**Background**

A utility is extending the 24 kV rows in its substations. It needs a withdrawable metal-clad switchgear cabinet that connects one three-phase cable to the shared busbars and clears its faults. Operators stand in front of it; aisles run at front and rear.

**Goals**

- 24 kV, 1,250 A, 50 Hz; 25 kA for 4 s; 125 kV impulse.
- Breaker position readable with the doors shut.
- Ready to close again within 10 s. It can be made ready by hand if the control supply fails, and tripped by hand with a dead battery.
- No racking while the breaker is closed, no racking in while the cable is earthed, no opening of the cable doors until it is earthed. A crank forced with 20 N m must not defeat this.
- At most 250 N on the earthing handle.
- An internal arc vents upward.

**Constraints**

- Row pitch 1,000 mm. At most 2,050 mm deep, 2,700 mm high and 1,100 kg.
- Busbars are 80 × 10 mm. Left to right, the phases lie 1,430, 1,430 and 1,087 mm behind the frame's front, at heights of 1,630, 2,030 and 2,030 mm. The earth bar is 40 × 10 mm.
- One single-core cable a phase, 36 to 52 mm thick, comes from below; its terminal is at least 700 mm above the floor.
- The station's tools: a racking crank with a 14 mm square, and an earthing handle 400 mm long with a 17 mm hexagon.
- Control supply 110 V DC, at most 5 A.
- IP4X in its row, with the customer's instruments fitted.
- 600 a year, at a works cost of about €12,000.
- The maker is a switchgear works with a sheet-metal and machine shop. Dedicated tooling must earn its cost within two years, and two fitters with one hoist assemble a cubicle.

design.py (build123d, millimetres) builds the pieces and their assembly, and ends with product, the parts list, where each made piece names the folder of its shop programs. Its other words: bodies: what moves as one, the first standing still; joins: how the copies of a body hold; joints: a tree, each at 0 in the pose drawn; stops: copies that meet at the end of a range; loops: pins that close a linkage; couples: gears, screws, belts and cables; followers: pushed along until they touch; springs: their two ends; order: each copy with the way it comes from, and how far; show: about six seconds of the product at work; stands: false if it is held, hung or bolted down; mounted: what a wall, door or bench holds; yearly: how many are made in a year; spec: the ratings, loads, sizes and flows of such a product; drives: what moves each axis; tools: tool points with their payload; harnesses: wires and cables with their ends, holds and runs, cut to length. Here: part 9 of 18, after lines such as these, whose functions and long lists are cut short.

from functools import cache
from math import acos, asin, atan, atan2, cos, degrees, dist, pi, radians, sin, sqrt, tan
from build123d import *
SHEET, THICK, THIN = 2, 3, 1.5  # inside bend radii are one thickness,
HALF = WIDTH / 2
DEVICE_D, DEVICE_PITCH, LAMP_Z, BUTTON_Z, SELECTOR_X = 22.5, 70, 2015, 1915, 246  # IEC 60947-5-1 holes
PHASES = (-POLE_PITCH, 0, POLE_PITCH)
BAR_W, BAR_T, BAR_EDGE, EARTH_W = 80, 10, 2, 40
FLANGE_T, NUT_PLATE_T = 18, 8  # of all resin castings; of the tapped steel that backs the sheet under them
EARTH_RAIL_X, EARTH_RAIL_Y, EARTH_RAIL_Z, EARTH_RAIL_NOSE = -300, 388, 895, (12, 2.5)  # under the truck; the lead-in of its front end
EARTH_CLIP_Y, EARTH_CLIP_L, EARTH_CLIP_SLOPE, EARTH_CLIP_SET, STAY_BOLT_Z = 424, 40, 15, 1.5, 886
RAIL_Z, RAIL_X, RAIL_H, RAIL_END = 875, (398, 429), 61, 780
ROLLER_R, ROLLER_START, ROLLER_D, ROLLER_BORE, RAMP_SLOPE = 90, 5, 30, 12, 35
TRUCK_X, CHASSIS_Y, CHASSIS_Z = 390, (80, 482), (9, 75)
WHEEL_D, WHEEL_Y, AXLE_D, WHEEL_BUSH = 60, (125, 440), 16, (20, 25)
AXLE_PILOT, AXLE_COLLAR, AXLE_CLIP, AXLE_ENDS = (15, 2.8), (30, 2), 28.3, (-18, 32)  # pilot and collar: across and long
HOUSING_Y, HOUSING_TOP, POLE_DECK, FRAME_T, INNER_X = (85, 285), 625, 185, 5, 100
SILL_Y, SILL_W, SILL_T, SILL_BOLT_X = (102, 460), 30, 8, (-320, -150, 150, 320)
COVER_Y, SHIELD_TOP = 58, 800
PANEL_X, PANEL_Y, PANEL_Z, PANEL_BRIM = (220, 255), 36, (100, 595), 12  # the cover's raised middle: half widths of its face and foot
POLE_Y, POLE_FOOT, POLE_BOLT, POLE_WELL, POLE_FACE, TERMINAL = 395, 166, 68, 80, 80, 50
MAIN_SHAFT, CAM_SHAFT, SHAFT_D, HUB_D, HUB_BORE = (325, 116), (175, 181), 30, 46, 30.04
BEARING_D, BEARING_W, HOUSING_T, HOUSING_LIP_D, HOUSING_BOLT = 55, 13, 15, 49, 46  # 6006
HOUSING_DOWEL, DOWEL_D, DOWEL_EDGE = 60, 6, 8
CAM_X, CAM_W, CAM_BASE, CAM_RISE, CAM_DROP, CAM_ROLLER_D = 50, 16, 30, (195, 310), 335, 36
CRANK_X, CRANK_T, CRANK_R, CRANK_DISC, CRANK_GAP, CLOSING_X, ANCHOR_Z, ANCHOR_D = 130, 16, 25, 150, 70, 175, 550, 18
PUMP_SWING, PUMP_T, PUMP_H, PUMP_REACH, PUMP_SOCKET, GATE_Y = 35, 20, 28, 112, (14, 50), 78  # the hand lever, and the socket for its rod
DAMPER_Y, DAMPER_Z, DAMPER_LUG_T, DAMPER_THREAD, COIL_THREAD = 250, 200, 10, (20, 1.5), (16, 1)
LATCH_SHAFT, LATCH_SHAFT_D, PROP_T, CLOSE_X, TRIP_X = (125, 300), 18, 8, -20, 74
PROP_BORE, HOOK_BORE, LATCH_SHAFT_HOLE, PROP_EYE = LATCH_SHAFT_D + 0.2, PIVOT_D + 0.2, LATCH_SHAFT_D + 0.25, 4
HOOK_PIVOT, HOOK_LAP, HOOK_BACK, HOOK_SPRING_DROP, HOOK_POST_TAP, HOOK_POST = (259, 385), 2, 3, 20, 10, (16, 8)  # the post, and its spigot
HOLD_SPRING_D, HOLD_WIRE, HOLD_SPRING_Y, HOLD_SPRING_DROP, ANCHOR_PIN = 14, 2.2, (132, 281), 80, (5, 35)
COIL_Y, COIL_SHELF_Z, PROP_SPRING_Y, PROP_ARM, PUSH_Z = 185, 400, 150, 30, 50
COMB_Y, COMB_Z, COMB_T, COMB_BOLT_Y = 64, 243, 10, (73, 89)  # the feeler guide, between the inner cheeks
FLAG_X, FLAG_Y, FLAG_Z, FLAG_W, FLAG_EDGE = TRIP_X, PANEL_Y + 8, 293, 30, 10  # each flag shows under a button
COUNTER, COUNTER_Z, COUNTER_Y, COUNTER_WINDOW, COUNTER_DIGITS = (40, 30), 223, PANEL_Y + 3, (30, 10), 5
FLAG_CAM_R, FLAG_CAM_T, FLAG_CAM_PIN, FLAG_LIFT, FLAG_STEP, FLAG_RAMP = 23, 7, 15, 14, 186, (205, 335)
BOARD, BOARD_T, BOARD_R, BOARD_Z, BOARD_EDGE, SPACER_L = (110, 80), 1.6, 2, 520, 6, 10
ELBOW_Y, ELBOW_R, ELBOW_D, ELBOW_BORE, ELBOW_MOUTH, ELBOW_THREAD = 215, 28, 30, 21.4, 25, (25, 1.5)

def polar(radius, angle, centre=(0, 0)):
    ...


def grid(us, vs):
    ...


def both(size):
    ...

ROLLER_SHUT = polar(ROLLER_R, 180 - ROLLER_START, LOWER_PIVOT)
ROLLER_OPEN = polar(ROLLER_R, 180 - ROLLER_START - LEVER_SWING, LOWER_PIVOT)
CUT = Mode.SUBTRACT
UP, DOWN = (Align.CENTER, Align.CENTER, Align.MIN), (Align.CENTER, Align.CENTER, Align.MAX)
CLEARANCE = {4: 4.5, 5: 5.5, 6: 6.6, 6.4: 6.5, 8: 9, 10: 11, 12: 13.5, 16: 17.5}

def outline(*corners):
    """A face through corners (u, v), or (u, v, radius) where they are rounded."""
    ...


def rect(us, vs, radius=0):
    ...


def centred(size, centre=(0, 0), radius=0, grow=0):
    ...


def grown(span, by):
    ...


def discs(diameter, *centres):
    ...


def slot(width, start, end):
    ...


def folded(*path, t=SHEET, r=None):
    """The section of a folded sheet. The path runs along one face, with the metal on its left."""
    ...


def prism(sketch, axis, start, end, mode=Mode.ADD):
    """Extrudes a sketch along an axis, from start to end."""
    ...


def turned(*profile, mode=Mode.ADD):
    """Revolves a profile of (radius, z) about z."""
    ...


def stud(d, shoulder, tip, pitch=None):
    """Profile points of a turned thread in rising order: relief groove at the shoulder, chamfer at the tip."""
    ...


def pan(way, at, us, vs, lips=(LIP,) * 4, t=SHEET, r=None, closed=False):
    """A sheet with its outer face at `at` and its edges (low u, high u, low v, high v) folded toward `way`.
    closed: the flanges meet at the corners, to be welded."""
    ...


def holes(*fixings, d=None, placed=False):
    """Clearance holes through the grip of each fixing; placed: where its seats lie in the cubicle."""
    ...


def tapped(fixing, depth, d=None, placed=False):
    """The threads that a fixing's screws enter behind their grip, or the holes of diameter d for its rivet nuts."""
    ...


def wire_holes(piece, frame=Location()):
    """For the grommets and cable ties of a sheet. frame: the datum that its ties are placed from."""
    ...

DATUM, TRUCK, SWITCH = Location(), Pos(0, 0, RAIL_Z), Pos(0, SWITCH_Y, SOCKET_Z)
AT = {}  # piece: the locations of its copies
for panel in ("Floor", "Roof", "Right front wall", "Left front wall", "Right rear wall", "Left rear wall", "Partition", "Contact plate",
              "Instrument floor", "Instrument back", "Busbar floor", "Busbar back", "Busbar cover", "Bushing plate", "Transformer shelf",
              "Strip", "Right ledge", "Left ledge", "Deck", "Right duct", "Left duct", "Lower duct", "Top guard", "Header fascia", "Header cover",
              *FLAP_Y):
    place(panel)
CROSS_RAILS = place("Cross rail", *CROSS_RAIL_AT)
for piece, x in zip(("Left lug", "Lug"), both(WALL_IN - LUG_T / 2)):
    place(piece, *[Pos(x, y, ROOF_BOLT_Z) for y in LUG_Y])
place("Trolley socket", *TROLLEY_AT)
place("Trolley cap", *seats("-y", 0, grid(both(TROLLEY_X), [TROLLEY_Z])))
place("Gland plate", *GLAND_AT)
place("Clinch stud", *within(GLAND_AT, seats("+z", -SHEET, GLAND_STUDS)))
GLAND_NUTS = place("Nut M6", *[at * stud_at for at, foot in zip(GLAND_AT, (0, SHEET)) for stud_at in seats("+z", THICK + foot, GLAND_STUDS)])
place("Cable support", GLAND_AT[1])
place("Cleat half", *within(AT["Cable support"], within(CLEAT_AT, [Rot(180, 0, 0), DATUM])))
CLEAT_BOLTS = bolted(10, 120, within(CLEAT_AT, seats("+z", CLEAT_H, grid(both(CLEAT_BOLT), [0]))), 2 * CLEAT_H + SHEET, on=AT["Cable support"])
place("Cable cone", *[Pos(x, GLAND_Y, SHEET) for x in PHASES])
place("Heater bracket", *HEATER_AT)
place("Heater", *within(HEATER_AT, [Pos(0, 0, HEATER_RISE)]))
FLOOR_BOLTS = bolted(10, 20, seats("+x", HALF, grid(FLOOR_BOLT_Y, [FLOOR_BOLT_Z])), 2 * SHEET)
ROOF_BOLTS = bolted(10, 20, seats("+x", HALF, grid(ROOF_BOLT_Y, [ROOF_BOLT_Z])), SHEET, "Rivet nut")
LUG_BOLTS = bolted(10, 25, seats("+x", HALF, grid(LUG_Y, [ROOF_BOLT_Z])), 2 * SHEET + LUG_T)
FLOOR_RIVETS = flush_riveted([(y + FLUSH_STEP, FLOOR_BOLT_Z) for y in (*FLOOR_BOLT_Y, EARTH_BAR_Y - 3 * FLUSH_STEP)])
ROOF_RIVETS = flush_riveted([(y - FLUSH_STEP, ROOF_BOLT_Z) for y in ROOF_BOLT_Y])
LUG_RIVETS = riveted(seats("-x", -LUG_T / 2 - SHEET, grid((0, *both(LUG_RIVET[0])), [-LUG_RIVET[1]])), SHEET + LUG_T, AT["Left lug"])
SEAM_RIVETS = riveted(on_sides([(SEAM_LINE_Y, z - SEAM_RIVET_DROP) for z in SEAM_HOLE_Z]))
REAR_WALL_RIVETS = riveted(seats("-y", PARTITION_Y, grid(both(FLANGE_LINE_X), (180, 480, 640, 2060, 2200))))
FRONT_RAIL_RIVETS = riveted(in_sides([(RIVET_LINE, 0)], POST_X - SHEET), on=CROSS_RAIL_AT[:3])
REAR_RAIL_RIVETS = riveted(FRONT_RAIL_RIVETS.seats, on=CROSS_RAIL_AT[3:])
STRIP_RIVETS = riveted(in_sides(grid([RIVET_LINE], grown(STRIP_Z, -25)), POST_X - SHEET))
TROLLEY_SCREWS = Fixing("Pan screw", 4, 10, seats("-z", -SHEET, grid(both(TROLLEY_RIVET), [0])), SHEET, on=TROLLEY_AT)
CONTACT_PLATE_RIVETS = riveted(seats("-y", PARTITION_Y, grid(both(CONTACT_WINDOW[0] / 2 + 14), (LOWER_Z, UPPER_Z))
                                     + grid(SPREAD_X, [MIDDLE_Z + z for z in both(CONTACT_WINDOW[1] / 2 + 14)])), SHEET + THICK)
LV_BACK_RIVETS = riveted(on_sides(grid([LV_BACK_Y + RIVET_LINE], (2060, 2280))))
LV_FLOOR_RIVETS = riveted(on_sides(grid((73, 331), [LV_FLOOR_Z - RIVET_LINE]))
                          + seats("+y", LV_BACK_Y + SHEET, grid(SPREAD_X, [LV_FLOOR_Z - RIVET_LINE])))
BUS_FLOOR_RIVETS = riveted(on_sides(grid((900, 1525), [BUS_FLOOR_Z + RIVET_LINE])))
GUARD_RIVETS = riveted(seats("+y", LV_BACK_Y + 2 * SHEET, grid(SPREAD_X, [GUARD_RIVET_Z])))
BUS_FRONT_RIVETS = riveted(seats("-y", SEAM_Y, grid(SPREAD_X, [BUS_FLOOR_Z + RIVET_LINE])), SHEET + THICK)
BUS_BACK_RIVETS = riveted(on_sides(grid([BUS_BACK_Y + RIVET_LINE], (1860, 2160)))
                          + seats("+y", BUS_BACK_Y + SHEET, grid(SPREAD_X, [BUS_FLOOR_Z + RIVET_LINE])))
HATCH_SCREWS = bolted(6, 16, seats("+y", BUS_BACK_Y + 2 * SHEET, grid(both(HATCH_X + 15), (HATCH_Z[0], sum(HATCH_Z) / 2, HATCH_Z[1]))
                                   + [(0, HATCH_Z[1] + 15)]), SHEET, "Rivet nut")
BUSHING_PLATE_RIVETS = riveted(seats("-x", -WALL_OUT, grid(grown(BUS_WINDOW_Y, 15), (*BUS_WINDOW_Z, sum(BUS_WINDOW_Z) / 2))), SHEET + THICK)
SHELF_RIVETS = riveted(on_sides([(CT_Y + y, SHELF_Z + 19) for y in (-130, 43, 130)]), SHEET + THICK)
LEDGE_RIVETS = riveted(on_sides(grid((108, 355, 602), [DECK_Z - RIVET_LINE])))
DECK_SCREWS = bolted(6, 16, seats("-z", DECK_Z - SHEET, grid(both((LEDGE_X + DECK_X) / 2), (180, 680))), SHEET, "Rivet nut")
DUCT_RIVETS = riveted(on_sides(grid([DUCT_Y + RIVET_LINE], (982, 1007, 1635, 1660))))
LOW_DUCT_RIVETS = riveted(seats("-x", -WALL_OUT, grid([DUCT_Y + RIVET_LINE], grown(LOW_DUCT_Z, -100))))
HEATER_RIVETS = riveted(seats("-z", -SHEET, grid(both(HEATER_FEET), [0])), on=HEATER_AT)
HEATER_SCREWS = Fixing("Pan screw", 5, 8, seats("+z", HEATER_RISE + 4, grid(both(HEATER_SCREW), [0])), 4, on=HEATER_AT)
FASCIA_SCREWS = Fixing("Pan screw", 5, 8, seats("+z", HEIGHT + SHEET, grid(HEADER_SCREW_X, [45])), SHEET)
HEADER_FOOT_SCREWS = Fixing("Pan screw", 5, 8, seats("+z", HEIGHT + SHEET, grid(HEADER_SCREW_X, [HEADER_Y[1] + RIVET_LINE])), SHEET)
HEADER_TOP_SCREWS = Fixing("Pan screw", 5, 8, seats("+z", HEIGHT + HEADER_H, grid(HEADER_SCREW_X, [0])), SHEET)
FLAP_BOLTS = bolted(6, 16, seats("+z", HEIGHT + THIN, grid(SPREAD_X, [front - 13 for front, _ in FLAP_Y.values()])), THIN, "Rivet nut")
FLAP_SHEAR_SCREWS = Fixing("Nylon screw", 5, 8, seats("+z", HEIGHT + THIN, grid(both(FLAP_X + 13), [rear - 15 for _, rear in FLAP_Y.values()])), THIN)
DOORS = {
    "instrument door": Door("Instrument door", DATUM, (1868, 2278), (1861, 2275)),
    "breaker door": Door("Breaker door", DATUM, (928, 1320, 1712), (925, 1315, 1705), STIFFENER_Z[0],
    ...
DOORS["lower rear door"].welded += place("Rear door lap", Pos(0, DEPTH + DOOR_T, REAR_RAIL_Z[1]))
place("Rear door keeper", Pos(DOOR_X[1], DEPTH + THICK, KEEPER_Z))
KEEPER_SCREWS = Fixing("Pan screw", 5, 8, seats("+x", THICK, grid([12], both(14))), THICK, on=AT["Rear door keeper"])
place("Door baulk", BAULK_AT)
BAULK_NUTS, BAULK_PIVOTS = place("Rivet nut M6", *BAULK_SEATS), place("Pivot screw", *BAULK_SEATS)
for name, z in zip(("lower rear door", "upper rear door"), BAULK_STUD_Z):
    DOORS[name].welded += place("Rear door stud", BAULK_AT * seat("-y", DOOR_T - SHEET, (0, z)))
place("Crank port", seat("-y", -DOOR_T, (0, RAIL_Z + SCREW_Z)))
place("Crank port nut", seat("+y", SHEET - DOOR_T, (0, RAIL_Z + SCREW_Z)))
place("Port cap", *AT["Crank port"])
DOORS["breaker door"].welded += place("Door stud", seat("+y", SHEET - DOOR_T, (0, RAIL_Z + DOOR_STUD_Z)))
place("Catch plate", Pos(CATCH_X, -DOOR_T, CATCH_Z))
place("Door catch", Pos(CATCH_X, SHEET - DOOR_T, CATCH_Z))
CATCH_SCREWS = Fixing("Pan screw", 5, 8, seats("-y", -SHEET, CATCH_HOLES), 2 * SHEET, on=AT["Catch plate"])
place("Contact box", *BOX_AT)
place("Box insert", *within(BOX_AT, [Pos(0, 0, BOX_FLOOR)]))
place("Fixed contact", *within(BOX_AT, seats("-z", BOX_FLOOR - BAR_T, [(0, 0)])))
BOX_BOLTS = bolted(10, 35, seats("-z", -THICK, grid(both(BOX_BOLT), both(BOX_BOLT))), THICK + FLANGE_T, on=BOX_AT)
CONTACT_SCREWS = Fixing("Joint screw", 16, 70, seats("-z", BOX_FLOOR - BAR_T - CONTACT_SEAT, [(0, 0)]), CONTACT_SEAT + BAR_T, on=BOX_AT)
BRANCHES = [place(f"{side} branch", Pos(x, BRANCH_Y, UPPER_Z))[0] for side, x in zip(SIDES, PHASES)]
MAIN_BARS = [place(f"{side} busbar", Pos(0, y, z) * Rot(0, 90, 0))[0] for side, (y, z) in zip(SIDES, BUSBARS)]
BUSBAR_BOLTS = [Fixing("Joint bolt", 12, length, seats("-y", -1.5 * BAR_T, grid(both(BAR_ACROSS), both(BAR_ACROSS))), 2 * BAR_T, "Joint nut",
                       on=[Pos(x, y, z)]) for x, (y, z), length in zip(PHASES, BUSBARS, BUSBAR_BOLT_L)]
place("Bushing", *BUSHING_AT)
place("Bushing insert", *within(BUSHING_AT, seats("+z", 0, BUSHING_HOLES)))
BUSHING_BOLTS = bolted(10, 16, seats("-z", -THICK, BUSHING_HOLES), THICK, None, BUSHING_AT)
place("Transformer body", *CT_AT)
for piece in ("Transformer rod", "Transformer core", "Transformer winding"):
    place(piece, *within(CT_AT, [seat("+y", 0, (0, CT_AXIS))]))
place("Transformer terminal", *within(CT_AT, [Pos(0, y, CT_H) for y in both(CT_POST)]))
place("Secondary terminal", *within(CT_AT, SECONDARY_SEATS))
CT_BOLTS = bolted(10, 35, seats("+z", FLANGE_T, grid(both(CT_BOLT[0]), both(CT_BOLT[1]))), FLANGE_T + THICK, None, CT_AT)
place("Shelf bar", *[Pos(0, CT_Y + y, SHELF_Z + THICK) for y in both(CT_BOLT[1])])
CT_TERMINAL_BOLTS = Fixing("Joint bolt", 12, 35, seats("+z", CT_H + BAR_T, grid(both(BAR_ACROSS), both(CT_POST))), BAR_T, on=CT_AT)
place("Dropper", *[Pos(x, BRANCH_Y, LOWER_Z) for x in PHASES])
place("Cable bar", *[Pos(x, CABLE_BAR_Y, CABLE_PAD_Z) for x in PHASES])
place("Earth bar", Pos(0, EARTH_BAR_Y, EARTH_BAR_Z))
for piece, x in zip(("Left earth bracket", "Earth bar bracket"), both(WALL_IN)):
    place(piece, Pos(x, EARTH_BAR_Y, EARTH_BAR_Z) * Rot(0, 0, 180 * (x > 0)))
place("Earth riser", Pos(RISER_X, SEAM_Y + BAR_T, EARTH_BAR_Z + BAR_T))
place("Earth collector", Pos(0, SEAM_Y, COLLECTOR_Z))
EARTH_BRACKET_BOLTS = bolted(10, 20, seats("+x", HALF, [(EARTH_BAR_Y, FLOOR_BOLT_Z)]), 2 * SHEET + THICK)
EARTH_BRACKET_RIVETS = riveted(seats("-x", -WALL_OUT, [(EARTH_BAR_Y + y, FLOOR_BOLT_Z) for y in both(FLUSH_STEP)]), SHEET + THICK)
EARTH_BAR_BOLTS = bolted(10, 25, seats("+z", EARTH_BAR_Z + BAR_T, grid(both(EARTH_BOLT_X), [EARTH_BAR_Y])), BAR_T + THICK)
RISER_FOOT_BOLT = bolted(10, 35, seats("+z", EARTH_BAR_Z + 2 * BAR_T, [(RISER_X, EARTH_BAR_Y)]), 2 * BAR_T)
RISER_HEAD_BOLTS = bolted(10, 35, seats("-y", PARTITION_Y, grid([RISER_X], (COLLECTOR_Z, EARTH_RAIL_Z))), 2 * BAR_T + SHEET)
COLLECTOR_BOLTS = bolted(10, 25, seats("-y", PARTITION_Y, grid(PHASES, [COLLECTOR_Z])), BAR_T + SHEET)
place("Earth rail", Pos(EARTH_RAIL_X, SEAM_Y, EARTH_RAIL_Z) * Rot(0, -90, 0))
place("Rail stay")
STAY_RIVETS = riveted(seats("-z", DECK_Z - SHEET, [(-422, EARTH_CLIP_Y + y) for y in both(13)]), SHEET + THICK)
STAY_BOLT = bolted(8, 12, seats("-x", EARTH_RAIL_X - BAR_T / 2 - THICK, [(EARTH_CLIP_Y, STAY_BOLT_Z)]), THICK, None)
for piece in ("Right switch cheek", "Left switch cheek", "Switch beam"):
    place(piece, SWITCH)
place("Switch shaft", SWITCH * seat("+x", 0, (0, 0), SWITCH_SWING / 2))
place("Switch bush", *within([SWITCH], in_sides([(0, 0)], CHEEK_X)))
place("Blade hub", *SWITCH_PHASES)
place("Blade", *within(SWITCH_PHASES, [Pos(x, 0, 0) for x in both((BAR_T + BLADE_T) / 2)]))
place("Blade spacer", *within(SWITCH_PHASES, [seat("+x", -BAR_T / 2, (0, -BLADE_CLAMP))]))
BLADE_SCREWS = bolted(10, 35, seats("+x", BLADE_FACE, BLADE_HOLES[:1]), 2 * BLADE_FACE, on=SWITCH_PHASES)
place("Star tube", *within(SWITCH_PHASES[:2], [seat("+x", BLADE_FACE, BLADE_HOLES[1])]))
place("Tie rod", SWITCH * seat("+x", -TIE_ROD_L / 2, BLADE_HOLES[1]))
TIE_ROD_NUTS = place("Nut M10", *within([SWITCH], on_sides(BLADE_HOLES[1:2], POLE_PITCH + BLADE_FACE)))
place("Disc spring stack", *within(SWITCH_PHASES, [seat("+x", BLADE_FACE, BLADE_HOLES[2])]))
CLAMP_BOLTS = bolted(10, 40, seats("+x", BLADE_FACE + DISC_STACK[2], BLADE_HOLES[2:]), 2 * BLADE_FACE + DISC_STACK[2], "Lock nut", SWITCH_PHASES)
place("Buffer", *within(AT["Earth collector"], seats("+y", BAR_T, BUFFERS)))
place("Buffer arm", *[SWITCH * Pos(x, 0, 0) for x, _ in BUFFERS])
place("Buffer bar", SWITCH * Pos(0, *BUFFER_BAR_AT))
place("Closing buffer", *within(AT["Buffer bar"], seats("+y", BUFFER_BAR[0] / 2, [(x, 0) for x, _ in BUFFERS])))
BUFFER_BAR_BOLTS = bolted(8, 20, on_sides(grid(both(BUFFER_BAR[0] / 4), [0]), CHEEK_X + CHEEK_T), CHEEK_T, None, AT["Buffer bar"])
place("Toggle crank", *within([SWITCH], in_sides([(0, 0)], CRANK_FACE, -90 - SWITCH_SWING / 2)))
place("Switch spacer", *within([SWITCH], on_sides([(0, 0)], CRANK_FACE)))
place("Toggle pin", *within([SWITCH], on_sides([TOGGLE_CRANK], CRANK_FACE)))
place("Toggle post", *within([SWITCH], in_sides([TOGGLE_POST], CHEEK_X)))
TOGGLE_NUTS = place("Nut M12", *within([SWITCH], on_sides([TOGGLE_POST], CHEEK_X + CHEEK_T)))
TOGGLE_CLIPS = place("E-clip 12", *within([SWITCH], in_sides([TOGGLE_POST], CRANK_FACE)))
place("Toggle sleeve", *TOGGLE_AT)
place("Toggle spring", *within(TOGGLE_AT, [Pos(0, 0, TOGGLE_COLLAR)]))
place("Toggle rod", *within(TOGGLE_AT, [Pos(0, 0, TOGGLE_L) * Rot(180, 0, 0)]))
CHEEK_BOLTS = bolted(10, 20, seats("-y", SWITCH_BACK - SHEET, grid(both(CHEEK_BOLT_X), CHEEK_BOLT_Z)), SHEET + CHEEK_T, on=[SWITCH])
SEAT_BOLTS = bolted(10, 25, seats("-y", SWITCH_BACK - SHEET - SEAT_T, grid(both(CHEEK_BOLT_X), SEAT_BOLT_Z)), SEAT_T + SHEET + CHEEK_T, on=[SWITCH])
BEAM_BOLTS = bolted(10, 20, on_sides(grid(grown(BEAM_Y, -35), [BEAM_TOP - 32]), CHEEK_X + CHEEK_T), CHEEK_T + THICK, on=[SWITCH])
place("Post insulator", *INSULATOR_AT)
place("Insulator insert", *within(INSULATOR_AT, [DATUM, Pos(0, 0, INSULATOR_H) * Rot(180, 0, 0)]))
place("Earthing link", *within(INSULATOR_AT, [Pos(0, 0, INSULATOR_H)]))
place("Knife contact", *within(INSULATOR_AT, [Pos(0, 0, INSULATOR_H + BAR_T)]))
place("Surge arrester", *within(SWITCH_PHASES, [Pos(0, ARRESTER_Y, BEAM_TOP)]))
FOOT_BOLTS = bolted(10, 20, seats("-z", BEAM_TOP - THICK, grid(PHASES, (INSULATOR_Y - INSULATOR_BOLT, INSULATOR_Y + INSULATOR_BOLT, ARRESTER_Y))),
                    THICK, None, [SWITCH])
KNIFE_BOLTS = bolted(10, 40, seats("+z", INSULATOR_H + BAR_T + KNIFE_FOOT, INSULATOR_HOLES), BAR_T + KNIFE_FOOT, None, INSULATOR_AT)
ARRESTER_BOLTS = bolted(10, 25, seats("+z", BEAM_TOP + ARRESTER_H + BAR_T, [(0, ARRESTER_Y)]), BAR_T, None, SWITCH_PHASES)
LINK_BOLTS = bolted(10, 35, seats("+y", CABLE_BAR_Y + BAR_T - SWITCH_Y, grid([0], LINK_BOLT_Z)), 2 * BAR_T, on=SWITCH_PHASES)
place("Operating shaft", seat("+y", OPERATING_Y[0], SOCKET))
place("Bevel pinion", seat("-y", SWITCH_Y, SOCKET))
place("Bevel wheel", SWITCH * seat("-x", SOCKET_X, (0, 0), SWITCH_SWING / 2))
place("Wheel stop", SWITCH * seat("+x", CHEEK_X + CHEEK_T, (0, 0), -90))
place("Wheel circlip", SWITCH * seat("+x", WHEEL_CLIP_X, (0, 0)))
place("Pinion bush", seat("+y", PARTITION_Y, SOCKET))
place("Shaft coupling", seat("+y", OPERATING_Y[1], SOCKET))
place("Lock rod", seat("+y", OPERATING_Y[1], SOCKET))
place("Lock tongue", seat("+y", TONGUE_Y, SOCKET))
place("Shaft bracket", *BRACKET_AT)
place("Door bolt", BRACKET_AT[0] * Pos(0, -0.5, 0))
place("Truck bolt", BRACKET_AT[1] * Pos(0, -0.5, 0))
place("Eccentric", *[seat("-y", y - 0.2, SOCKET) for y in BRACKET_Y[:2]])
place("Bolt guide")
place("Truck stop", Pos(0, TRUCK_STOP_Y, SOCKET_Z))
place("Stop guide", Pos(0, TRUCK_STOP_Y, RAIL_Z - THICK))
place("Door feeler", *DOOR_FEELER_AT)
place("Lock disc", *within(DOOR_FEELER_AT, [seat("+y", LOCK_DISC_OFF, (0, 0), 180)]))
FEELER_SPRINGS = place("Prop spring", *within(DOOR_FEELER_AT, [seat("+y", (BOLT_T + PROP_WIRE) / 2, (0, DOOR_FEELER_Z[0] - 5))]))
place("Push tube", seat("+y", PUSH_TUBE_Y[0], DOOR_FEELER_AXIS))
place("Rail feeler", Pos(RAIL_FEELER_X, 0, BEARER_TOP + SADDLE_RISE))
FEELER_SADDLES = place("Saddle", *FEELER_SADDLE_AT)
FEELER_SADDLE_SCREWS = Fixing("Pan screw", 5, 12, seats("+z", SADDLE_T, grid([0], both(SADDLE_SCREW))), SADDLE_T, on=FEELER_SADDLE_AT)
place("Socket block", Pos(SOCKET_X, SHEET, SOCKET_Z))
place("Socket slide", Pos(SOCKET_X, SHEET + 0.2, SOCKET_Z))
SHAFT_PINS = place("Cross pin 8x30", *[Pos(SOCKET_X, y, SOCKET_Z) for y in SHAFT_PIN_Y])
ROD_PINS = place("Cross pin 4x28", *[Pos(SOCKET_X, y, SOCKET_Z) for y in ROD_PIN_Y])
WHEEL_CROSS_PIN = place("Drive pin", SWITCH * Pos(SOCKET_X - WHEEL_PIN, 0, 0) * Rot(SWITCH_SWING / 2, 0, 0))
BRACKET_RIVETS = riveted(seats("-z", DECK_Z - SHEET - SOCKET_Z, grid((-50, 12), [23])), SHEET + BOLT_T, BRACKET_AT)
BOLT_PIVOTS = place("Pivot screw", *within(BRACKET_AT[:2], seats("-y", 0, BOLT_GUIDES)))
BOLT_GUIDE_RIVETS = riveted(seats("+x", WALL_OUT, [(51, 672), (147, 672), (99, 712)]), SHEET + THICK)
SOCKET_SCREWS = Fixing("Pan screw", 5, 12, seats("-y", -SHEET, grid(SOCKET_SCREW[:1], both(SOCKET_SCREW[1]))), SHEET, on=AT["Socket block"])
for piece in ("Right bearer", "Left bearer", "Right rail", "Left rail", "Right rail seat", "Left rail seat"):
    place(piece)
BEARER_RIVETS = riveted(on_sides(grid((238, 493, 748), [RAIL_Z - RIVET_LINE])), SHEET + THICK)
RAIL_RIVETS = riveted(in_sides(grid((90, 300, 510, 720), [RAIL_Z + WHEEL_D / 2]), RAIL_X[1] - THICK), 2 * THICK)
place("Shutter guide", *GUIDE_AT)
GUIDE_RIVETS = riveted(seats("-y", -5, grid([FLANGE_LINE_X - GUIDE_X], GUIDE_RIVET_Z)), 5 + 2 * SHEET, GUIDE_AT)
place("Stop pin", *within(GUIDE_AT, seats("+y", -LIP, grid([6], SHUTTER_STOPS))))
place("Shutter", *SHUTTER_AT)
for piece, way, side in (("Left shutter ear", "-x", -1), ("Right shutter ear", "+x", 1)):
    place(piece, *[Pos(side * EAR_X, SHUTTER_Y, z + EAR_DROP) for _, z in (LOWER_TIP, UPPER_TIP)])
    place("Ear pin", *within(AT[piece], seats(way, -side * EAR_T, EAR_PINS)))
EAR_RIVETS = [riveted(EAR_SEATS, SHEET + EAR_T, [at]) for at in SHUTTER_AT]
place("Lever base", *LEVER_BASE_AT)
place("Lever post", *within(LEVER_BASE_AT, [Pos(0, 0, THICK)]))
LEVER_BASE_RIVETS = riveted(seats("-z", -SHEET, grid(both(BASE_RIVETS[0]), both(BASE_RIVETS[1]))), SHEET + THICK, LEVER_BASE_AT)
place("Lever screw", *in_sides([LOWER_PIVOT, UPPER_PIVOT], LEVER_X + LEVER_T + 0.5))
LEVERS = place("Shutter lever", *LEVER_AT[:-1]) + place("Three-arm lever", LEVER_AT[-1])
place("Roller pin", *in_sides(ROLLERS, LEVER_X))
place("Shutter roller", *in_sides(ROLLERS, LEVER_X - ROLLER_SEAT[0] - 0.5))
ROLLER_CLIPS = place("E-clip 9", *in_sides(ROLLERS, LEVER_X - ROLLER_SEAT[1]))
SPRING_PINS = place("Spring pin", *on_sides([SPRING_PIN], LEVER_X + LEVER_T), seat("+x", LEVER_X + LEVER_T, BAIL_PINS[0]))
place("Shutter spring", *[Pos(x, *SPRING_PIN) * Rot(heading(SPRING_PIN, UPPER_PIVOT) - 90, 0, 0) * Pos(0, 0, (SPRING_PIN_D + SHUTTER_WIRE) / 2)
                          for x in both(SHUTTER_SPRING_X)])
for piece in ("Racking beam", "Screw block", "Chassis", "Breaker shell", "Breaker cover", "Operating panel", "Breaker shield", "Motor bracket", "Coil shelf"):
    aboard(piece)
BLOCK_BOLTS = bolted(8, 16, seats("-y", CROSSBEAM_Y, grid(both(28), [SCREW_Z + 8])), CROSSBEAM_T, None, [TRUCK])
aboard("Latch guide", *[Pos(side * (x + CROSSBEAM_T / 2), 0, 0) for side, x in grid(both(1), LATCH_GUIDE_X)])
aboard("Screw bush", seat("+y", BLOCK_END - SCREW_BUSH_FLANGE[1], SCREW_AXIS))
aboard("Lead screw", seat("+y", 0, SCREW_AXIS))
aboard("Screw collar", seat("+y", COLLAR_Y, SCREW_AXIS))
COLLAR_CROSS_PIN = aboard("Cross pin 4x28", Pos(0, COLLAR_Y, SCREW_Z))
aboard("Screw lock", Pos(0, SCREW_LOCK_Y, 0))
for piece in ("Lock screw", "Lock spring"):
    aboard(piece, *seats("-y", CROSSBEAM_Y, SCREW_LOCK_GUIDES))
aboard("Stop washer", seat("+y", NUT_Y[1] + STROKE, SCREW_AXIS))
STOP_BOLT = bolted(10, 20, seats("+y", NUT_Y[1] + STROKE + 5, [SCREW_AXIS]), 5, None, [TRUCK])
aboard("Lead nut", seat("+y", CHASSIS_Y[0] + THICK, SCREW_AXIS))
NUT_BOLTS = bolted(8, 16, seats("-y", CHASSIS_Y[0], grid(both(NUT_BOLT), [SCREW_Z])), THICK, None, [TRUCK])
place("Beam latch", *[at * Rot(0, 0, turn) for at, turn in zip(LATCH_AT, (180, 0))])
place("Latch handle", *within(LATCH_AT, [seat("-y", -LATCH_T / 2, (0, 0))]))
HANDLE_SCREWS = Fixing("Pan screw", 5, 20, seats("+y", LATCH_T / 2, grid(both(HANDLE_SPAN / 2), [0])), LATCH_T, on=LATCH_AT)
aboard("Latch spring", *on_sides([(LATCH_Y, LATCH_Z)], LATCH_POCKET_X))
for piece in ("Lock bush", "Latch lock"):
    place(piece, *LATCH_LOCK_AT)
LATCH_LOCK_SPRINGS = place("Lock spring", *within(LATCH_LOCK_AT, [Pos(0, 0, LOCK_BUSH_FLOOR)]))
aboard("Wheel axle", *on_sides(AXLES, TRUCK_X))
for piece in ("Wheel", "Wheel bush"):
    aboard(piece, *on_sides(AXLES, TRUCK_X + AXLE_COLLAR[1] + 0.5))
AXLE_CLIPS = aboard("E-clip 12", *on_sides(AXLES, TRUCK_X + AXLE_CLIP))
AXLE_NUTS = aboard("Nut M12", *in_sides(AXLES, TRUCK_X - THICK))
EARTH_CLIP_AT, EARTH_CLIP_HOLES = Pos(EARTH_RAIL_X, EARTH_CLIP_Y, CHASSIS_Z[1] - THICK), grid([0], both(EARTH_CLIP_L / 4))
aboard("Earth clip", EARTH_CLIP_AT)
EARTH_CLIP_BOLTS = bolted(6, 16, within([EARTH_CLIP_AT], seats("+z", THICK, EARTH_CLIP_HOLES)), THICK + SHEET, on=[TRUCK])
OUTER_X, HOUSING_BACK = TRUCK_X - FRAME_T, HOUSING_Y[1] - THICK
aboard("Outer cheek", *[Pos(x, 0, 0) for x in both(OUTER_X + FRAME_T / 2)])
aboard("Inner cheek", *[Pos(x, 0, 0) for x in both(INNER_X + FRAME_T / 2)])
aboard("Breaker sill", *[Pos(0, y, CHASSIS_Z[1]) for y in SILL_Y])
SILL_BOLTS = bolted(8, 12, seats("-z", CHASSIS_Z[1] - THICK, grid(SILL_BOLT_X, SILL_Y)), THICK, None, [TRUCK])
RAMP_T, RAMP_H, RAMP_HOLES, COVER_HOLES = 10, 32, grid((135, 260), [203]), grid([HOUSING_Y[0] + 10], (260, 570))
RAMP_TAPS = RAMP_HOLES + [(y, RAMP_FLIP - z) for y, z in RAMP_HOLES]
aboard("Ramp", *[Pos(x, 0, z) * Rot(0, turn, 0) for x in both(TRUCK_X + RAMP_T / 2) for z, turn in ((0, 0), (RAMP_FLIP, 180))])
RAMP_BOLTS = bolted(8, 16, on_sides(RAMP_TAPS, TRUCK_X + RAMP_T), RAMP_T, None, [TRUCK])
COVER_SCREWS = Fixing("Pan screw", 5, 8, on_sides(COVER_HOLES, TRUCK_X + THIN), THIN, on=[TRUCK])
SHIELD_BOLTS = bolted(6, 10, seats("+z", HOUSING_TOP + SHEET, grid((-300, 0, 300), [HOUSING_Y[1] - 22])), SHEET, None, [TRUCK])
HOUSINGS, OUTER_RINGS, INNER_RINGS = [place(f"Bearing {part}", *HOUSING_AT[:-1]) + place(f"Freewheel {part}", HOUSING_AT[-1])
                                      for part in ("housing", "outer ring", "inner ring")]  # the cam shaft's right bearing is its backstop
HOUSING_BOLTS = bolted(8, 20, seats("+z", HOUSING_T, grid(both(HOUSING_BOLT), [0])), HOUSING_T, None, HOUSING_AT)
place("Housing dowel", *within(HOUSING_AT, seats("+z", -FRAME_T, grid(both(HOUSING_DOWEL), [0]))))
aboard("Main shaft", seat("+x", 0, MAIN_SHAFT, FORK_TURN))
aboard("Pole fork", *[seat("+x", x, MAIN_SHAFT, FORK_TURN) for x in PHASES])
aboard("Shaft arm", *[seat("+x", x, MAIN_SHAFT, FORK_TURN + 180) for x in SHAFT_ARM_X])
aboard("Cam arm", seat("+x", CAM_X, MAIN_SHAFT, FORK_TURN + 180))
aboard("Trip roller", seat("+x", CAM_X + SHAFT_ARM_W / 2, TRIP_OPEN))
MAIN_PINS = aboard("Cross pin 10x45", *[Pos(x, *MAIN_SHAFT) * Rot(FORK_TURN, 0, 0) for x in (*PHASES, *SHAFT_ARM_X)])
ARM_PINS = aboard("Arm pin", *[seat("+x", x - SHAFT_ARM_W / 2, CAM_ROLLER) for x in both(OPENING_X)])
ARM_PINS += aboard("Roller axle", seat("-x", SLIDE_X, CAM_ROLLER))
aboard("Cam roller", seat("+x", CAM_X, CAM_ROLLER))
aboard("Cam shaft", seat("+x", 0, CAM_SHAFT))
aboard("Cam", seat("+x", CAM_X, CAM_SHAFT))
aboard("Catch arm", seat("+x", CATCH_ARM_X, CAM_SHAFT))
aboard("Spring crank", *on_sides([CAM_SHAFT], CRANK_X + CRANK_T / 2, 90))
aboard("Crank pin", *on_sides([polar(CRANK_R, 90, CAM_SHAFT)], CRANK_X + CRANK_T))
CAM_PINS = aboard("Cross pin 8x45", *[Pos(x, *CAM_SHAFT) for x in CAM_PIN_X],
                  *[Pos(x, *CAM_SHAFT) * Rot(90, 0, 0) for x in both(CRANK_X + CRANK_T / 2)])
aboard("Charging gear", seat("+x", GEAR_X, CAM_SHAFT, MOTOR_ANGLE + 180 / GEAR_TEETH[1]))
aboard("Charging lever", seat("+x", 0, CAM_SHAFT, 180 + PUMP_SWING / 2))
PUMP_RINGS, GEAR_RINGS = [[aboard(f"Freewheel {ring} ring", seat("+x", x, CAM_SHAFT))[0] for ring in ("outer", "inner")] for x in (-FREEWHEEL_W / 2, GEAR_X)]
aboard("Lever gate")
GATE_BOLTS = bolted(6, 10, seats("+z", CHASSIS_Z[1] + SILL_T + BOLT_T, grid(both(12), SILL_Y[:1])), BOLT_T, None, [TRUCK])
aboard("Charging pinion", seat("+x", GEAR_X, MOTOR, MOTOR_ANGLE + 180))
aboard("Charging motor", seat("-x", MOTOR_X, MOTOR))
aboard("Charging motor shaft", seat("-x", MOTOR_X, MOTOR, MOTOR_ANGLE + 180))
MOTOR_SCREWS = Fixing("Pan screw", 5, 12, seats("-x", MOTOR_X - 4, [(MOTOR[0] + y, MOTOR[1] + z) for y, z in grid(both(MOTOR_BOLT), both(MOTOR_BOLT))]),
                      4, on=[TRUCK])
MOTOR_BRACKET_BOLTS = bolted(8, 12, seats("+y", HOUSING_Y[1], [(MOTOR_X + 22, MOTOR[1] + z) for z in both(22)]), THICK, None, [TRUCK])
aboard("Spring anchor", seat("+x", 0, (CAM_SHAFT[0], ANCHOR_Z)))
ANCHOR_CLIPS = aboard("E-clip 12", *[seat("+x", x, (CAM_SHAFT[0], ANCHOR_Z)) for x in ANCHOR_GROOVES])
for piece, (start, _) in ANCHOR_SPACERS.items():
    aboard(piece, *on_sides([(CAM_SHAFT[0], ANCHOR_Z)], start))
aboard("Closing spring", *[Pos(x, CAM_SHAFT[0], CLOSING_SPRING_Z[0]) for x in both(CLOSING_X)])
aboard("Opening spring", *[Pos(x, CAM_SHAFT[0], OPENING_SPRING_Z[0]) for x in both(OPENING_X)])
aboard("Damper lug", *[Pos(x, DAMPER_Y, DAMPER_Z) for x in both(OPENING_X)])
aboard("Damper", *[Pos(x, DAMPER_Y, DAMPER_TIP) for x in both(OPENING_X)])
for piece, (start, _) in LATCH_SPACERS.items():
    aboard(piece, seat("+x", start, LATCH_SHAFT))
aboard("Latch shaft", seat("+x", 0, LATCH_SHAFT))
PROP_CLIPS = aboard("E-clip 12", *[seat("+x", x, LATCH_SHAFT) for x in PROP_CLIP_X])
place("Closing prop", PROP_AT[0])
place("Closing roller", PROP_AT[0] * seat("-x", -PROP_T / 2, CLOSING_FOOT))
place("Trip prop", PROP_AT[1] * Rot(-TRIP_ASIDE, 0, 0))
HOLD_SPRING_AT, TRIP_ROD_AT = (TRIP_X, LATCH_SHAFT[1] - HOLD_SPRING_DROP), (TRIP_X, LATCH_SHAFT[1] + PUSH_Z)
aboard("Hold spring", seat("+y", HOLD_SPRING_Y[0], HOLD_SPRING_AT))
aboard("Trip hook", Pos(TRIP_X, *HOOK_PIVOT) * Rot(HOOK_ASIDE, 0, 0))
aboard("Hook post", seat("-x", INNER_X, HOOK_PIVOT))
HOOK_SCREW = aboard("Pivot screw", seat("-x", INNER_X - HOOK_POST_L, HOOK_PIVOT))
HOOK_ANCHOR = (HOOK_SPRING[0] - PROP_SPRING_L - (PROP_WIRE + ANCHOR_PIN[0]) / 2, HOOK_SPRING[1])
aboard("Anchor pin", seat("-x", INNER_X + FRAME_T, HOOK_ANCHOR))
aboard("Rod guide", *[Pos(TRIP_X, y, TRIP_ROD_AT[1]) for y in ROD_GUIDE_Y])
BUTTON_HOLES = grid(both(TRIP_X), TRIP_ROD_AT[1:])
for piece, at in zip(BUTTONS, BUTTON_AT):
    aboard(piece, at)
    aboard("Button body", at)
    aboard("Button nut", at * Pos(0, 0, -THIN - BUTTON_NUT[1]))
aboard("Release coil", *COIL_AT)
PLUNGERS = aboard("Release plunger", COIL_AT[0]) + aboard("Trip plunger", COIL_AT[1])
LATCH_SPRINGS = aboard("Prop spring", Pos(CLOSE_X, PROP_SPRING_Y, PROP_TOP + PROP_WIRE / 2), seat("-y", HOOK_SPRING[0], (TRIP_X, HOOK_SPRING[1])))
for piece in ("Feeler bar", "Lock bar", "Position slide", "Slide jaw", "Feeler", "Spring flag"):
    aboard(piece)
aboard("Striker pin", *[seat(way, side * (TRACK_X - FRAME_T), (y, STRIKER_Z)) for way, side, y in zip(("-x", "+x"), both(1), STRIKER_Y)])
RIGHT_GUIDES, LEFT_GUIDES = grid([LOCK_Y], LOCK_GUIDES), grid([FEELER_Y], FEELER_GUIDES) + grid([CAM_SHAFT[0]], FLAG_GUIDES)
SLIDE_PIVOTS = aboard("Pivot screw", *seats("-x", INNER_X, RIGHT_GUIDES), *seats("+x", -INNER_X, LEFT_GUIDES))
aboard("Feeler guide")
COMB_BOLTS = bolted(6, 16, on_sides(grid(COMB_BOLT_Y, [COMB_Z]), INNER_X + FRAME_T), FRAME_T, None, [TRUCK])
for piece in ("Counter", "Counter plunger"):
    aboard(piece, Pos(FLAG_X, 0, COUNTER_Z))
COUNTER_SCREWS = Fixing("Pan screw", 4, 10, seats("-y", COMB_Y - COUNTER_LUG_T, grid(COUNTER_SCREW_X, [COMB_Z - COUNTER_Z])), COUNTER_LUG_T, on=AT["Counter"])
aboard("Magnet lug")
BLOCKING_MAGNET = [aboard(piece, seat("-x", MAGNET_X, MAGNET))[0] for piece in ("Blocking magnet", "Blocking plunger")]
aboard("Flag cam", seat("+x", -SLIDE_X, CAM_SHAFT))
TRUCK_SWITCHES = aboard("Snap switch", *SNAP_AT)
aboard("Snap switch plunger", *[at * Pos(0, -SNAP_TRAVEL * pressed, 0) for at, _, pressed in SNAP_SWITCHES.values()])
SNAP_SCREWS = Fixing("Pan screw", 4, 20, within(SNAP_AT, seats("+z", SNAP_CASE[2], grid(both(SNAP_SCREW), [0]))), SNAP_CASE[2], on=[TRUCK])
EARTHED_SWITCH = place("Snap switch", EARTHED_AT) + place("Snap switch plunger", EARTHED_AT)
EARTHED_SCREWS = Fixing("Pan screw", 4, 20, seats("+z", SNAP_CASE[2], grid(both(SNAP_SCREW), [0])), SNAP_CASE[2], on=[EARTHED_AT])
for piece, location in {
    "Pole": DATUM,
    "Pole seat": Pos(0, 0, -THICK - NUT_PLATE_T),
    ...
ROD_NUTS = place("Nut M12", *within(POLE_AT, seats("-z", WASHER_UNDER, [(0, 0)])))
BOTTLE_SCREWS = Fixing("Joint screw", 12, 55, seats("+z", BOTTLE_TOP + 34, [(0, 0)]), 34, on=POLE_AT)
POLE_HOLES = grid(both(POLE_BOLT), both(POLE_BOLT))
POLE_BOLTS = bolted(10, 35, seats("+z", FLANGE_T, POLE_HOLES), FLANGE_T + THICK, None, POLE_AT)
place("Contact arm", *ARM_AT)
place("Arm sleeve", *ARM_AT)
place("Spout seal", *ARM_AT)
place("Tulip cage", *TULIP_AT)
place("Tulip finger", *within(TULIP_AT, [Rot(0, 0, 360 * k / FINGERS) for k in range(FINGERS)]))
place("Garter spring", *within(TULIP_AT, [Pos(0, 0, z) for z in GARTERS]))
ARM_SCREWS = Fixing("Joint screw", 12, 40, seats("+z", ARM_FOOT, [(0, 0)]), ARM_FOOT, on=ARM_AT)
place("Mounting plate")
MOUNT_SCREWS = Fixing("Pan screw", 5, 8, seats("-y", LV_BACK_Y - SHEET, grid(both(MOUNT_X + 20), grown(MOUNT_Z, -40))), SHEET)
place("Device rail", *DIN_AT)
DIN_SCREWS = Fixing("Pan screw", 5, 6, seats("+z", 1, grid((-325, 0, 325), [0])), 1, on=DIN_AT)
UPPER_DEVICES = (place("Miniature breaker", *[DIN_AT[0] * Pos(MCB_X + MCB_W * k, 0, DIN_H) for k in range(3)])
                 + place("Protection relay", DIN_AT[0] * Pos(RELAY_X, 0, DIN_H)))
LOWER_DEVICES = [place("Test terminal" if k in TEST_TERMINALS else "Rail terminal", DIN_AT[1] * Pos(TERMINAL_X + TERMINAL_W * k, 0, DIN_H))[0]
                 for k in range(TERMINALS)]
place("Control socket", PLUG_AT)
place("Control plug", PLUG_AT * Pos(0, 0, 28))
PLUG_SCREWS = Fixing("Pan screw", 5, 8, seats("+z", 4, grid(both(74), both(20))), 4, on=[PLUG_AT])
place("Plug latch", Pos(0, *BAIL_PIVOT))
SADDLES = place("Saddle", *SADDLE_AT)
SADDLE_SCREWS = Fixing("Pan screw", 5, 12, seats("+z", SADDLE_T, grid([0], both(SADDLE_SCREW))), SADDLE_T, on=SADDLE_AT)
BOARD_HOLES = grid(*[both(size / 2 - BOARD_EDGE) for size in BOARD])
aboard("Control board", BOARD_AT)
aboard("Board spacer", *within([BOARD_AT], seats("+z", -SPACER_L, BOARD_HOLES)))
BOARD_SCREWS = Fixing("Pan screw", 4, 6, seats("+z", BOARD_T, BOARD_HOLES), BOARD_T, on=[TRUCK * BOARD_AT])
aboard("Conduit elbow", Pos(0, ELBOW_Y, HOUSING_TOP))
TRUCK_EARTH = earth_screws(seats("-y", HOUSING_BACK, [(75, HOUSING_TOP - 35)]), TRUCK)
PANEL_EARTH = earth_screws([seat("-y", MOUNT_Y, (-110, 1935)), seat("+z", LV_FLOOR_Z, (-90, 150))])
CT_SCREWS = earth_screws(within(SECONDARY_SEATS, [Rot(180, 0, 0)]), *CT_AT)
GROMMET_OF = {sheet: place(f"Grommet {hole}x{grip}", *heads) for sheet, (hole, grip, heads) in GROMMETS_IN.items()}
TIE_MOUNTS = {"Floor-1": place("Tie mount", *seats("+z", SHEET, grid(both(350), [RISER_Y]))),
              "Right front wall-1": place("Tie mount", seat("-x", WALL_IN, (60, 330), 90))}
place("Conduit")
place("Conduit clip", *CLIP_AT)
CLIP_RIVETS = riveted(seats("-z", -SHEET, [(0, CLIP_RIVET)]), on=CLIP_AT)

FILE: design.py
def make_earth_clip():
    """Earths the truck. Each leg is bent further than it sits by its set, and pinches the earth rail with about 150 N."""
    knee_z, lean = EARTH_RAIL_Z + EARTH_W / 2 - 6 - AT["Earth clip"][0].position.Z, radians(EARTH_CLIP_SLOPE)
    knee = (BAR_T / 2 - 2 * SHEET * (1 / cos(lean) - 1), knee_z)
    leg = [(knee[0] - (knee_z + SHEET) * tan(lean), -SHEET), knee, polar(9, EARTH_CLIP_SLOPE - 90, knee)]
    with BuildPart() as clip:
        prism(folded(*[(-x, z) for x, z in leg[::-1]], *leg), "y", *both(EARTH_CLIP_L / 2))
        prism(discs(CLEARANCE[6], *EARTH_CLIP_HOLES), "z", -SHEET, 0, CUT)
    return clip.part


def make_wheel():
    """Its flange runs inside the rail's edge."""
    bore, tread = WHEEL_BUSH[0] / 2, WHEEL_D / 2
    with BuildPart() as wheel:
        turned((bore, 0), (tread + 2.5, 0), (tread + 2.5, 5), (tread, 5), (tread, 25.5, 1.5), (bore, 25.5))
    return wheel.part


def make_wheel_axle():
    """Its pilot fills the hole in the chassis, and its collar is drawn against the sheet."""
    journal, pilot, collar, (tip, end) = AXLE_D / 2 - 0.03, AXLE_PILOT[0] / 2 - 0.05, AXLE_COLLAR[0] / 2, AXLE_ENDS
    with BuildPart() as axle:
        turned((0, tip), *stud(12, -AXLE_PILOT[1], tip), (pilot, -AXLE_PILOT[1]), (pilot, 0), (collar, 0), (collar, AXLE_COLLAR[1]),
               (journal, AXLE_COLLAR[1]), (journal, end), (0, end))
        clip_groove(12, AXLE_CLIP)
    return axle.part


def make_ramp():
    """Lifts the shutter roller before the tulips arrive, then holds it up for the rest of the stroke."""
    touch = polar(-ROLLER_D / 2, 90 - RAMP_SLOPE, (ROLLER_SHUT[0], ROLLER_SHUT[1] - RAIL_Z))
    top, nose = ROLLER_OPEN[1] - RAIL_Z - ROLLER_D / 2, polar(20, -RAMP_SLOPE, touch)
    crest, front, foot = touch[0] - (top - touch[1]) / tan(radians(RAMP_SLOPE)), 112, 138
    with BuildPart() as ramp:
        prism(outline((front, top - RAMP_H, 3), (crest - 15, top - RAMP_H, 25), (nose[0] - 45, foot, 10), (nose[0], foot, 3), (*nose, 3),
                      (crest, top, 25), (front, top, 3)), "x", *both(RAMP_T / 2))
        prism(discs(CLEARANCE[8], *RAMP_HOLES), "x", *both(RAMP_T / 2), CUT)
    return ramp.part


# ================================================================ truck: welded breaker frame
def make_breaker_shell():
    """Roof and back of the drive housing, and the deck that the poles stand on."""
    (front, back), rear = HOUSING_Y, CHASSIS_Y[1]
    with BuildPart() as shell:
        prism(folded((rear, CHASSIS_Z[1]), (rear, POLE_DECK), (back, POLE_DECK), (back, HOUSING_TOP), (front, HOUSING_TOP), t=THICK), "x", *both(OUTER_X))
        prism(discs(POLE_WELL, *grid(PHASES, [POLE_Y])), "z", POLE_DECK - THICK, POLE_DECK, CUT)
        prism(discs(CLEARANCE[10], *[(x + u, POLE_Y + v) for x in PHASES for u, v in POLE_HOLES]), "z", POLE_DECK - THICK, POLE_DECK, CUT)
        holes(MOTOR_BRACKET_BOLTS)
        tapped(SHIELD_BOLTS, THICK)
        tapped(TRUCK_EARTH, THICK)
        prism(discs(4, *[(x, BOARD_Z + z) for x, z in BOARD_HOLES]), "y", HOUSING_BACK, back, CUT)
        prism(discs(ELBOW_THREAD[0], (0, ELBOW_Y)), "z", HOUSING_TOP - THICK, HOUSING_TOP, CUT)
        prism(discs(CLEARANCE[5], HOLD_SPRING_AT), "y", HOUSING_BACK, back, CUT)
    return shell.part


def make_pole_seat():
    """Welded under the deck; it takes a pole's bolts and spreads the contact force."""
    with BuildPart() as plate:
        prism(centred((POLE_FOOT, POLE_FOOT), radius=12, grow=-THICK), "z", 0, NUT_PLATE_T)
        prism(discs(POLE_WELL + 40), "z", 0, NUT_PLATE_T, CUT)
        prism(discs(10, *POLE_HOLES), "z", 0, NUT_PLATE_T, CUT)
    return plate.part


def cheek_cut(sketch):
    prism(sketch, "x", *both(FRAME_T / 2), CUT)


def cheek_holes(*shafts):
    cheek_cut(discs(ANCHOR_D + 0.3, (CAM_SHAFT[0], ANCHOR_Z)))
    cheek_cut(discs(BEARING_D - 8, *shafts))
    cheek_cut(discs(8, *[(y + step, z) for y, z in shafts for step in both(HOUSING_BOLT)]))
    cheek_cut(discs(DOWEL_D, *[(y + step, z) for y, z in shafts for step in both(HOUSING_DOWEL)]))


def make_outer_cheek():
    (front, back), rear, foot = HOUSING_Y, CHASSIS_Y[1], CHASSIS_Z[1]
    with BuildPart() as cheek:
        prism(outline((front, foot), (rear, foot), (rear, POLE_DECK, 2 * THICK), (back, POLE_DECK, THICK), (back, HOUSING_TOP, 2 * THICK),
                      (front, HOUSING_TOP)), "x", *both(FRAME_T / 2))
        cheek_holes(MAIN_SHAFT)
        cheek_cut(discs(8, *RAMP_TAPS))
        cheek_cut(discs(5, *COVER_HOLES))
        cheek_cut(discs(SHAFT_D + 4, CAM_SHAFT))  # the cam shaft goes in here
    return cheek.part


def make_inner_cheek():
    front, rear, foot, deck, top = HOUSING_Y[0], CHASSIS_Y[1] - THICK, CHASSIS_Z[1] + SILL_T, POLE_DECK - THICK, HOUSING_TOP - THICK
    with BuildPart() as cheek:
        prism(outline((front, foot), (rear, foot), (rear, deck, 6), (HOUSING_BACK, deck, 3), (HOUSING_BACK, top, 6), (front, top),
                      (front, COMB_Z + 30, 5), (COMB_Y, COMB_Z + 10, 5), (COMB_Y, COMB_Z - 10, 5), (front, COMB_Z - 30, 5)), "x", *both(FRAME_T / 2))
        cheek_cut(discs(CLEARANCE[6], *grid(COMB_BOLT_Y, [COMB_Z])))
        cheek_holes(MAIN_SHAFT, CAM_SHAFT)
        cheek_cut(discs(LATCH_SHAFT_HOLE, LATCH_SHAFT))
        cheek_cut(discs(6, *RIGHT_GUIDES, *LEFT_GUIDES))
        cheek_cut(discs(4, *[(at.position.Y, at.position.Z) for at in SNAP_SCREWS.seats[4:]]))
        wire_holes("Inner cheek", TRUCK)
        cheek_cut(slot(SHAFT_D + 2, MAIN_SHAFT, (MAIN_SHAFT[0], foot)))  # the main shaft is lifted in with its arms and bearings on
        cheek_cut(discs(HOOK_POST[1] + 0.2, HOOK_PIVOT))
        cheek_cut(discs(ANCHOR_PIN[0], HOOK_ANCHOR))
    return cheek.part


def make_breaker_sill():
    with BuildPart() as sill:
        Box(2 * OUTER_X, SILL_W, SILL_T, align=UP)
        prism(discs(8, *grid(SILL_BOLT_X, [0])), "z", 0, SILL_T, CUT)
        prism(discs(6, *[(at.position.X, 0) for at in GATE_BOLTS.seats]), "z", 0, SILL_T, CUT)
        prism(rect((CAM_X - 22, TRIP_X + 11), (-3, SILL_W), 3), "z", 0, SILL_T, CUT)  # passes the cam arm
    return sill.part


def make_damper_lug():
    with BuildPart() as lug:
        prism(outline((-22, -20, 8), (22, -20, 8), (22, HOUSING_BACK - DAMPER_Y), (-22, HOUSING_BACK - DAMPER_Y)), "z", 0, DAMPER_LUG_T)
        prism(discs(DAMPER_THREAD[0]), "z", 0, DAMPER_LUG_T, CUT)
    return lug.part


def make_coil_shelf():
    props = (CLOSE_X, TRIP_X)
    with BuildPart() as shelf:
        prism(rect(both(INNER_X), (PROP_SPRING_Y - 8, HOUSING_BACK)), "z", COIL_SHELF_Z, COIL_SHELF_Z + FRAME_T)
        prism(discs(COIL_THREAD[0], *grid(props, [COIL_Y])), "z", COIL_SHELF_Z, COIL_SHELF_Z + FRAME_T, CUT)
        prism(discs(5, *grid(props, [PROP_SPRING_Y])), "z", COIL_SHELF_Z, COIL_SHELF_Z + FRAME_T, CUT)
        wire_holes("Coil shelf")
    return shelf.part


def make_breaker_cover():
    lip = HOUSING_Y[0] + 20 - COVER_Y
    with BuildPart() as cover:
        pan("+y", COVER_Y, both(TRUCK_X + THIN), (CHASSIS_Z[1] + 3, HOUSING_TOP + THIN), (lip, lip, 25, lip), THIN, closed=True)
        prism(rect(both(PANEL_X[1] - 10), grown(PANEL_Z, -10), 10), "y", COVER_Y, COVER_Y + THIN, CUT)  # behind the operating panel
        holes(COVER_SCREWS)
    return cover.part


def make_operating_panel():
    """The cover's raised middle, with sloping sides, spot-welded on by its brims. Green closes and red trips; under them show the spring flag,
    the position flag and the counter, and between these the charging rod goes in."""
    (face, foot), (low, high), back, bend, front = PANEL_X, PANEL_Z, COVER_Y - THIN, 2 * THIN, ("y", PANEL_Y, PANEL_Y + THIN, CUT)
    side = [(face, PANEL_Y), (foot, back), (foot + PANEL_BRIM, back)]
    ear = [(face - bend, PANEL_Y), (face - bend, PANEL_Y + bend + 0.5), (face + bend, PANEL_Y + bend + 0.5), (foot, COVER_Y)]
    with BuildPart() as panel:
        prism(folded(*[(-x, y) for x, y in side[::-1]], *side, t=THIN), "z", low + bend, high - bend)
        with BuildPart() as ends:
            prism(folded((COVER_Y, high), (PANEL_Y, high), (PANEL_Y, low), (COVER_Y, low), t=THIN), "x", *both(foot))
            prism(outline(*ear, *[(-x, y) for x, y in ear[::-1]]), "z", low, high, Mode.INTERSECT)
        prism(discs(DEVICE_D, *BUTTON_HOLES), *front)
        for x in both(FLAG_X):
            prism(centred((FLAG_W, FLAG_LIFT), (x, FLAG_Z), 3), *front)
        prism(centred(COUNTER_WINDOW, (FLAG_X, COUNTER_Z), 3, grow=2), *front)
        prism(slot(PUMP_SOCKET[0] + 4, *grid([0], pump_sweep(PANEL_Y))), *front)
    return panel.part


def make_breaker_shield():
    """Stands between the operator and the pole heads."""
    back = HOUSING_Y[1]
    with BuildPart() as shield:
        prism(folded((back - 36, HOUSING_TOP), (back, HOUSING_TOP), (back, SHIELD_TOP), (back - 14, SHIELD_TOP)), "x", *both(TRUCK_X + 25))
        for side in both(1):  # the upper ramps and their rollers pass here
            prism(rect((0, back + 1), (HOUSING_TOP, HOUSING_TOP + 55)), "x", side * (TRUCK_X - 1), side * HALF, CUT)
        holes(SHIELD_BOLTS)
    return shield.part
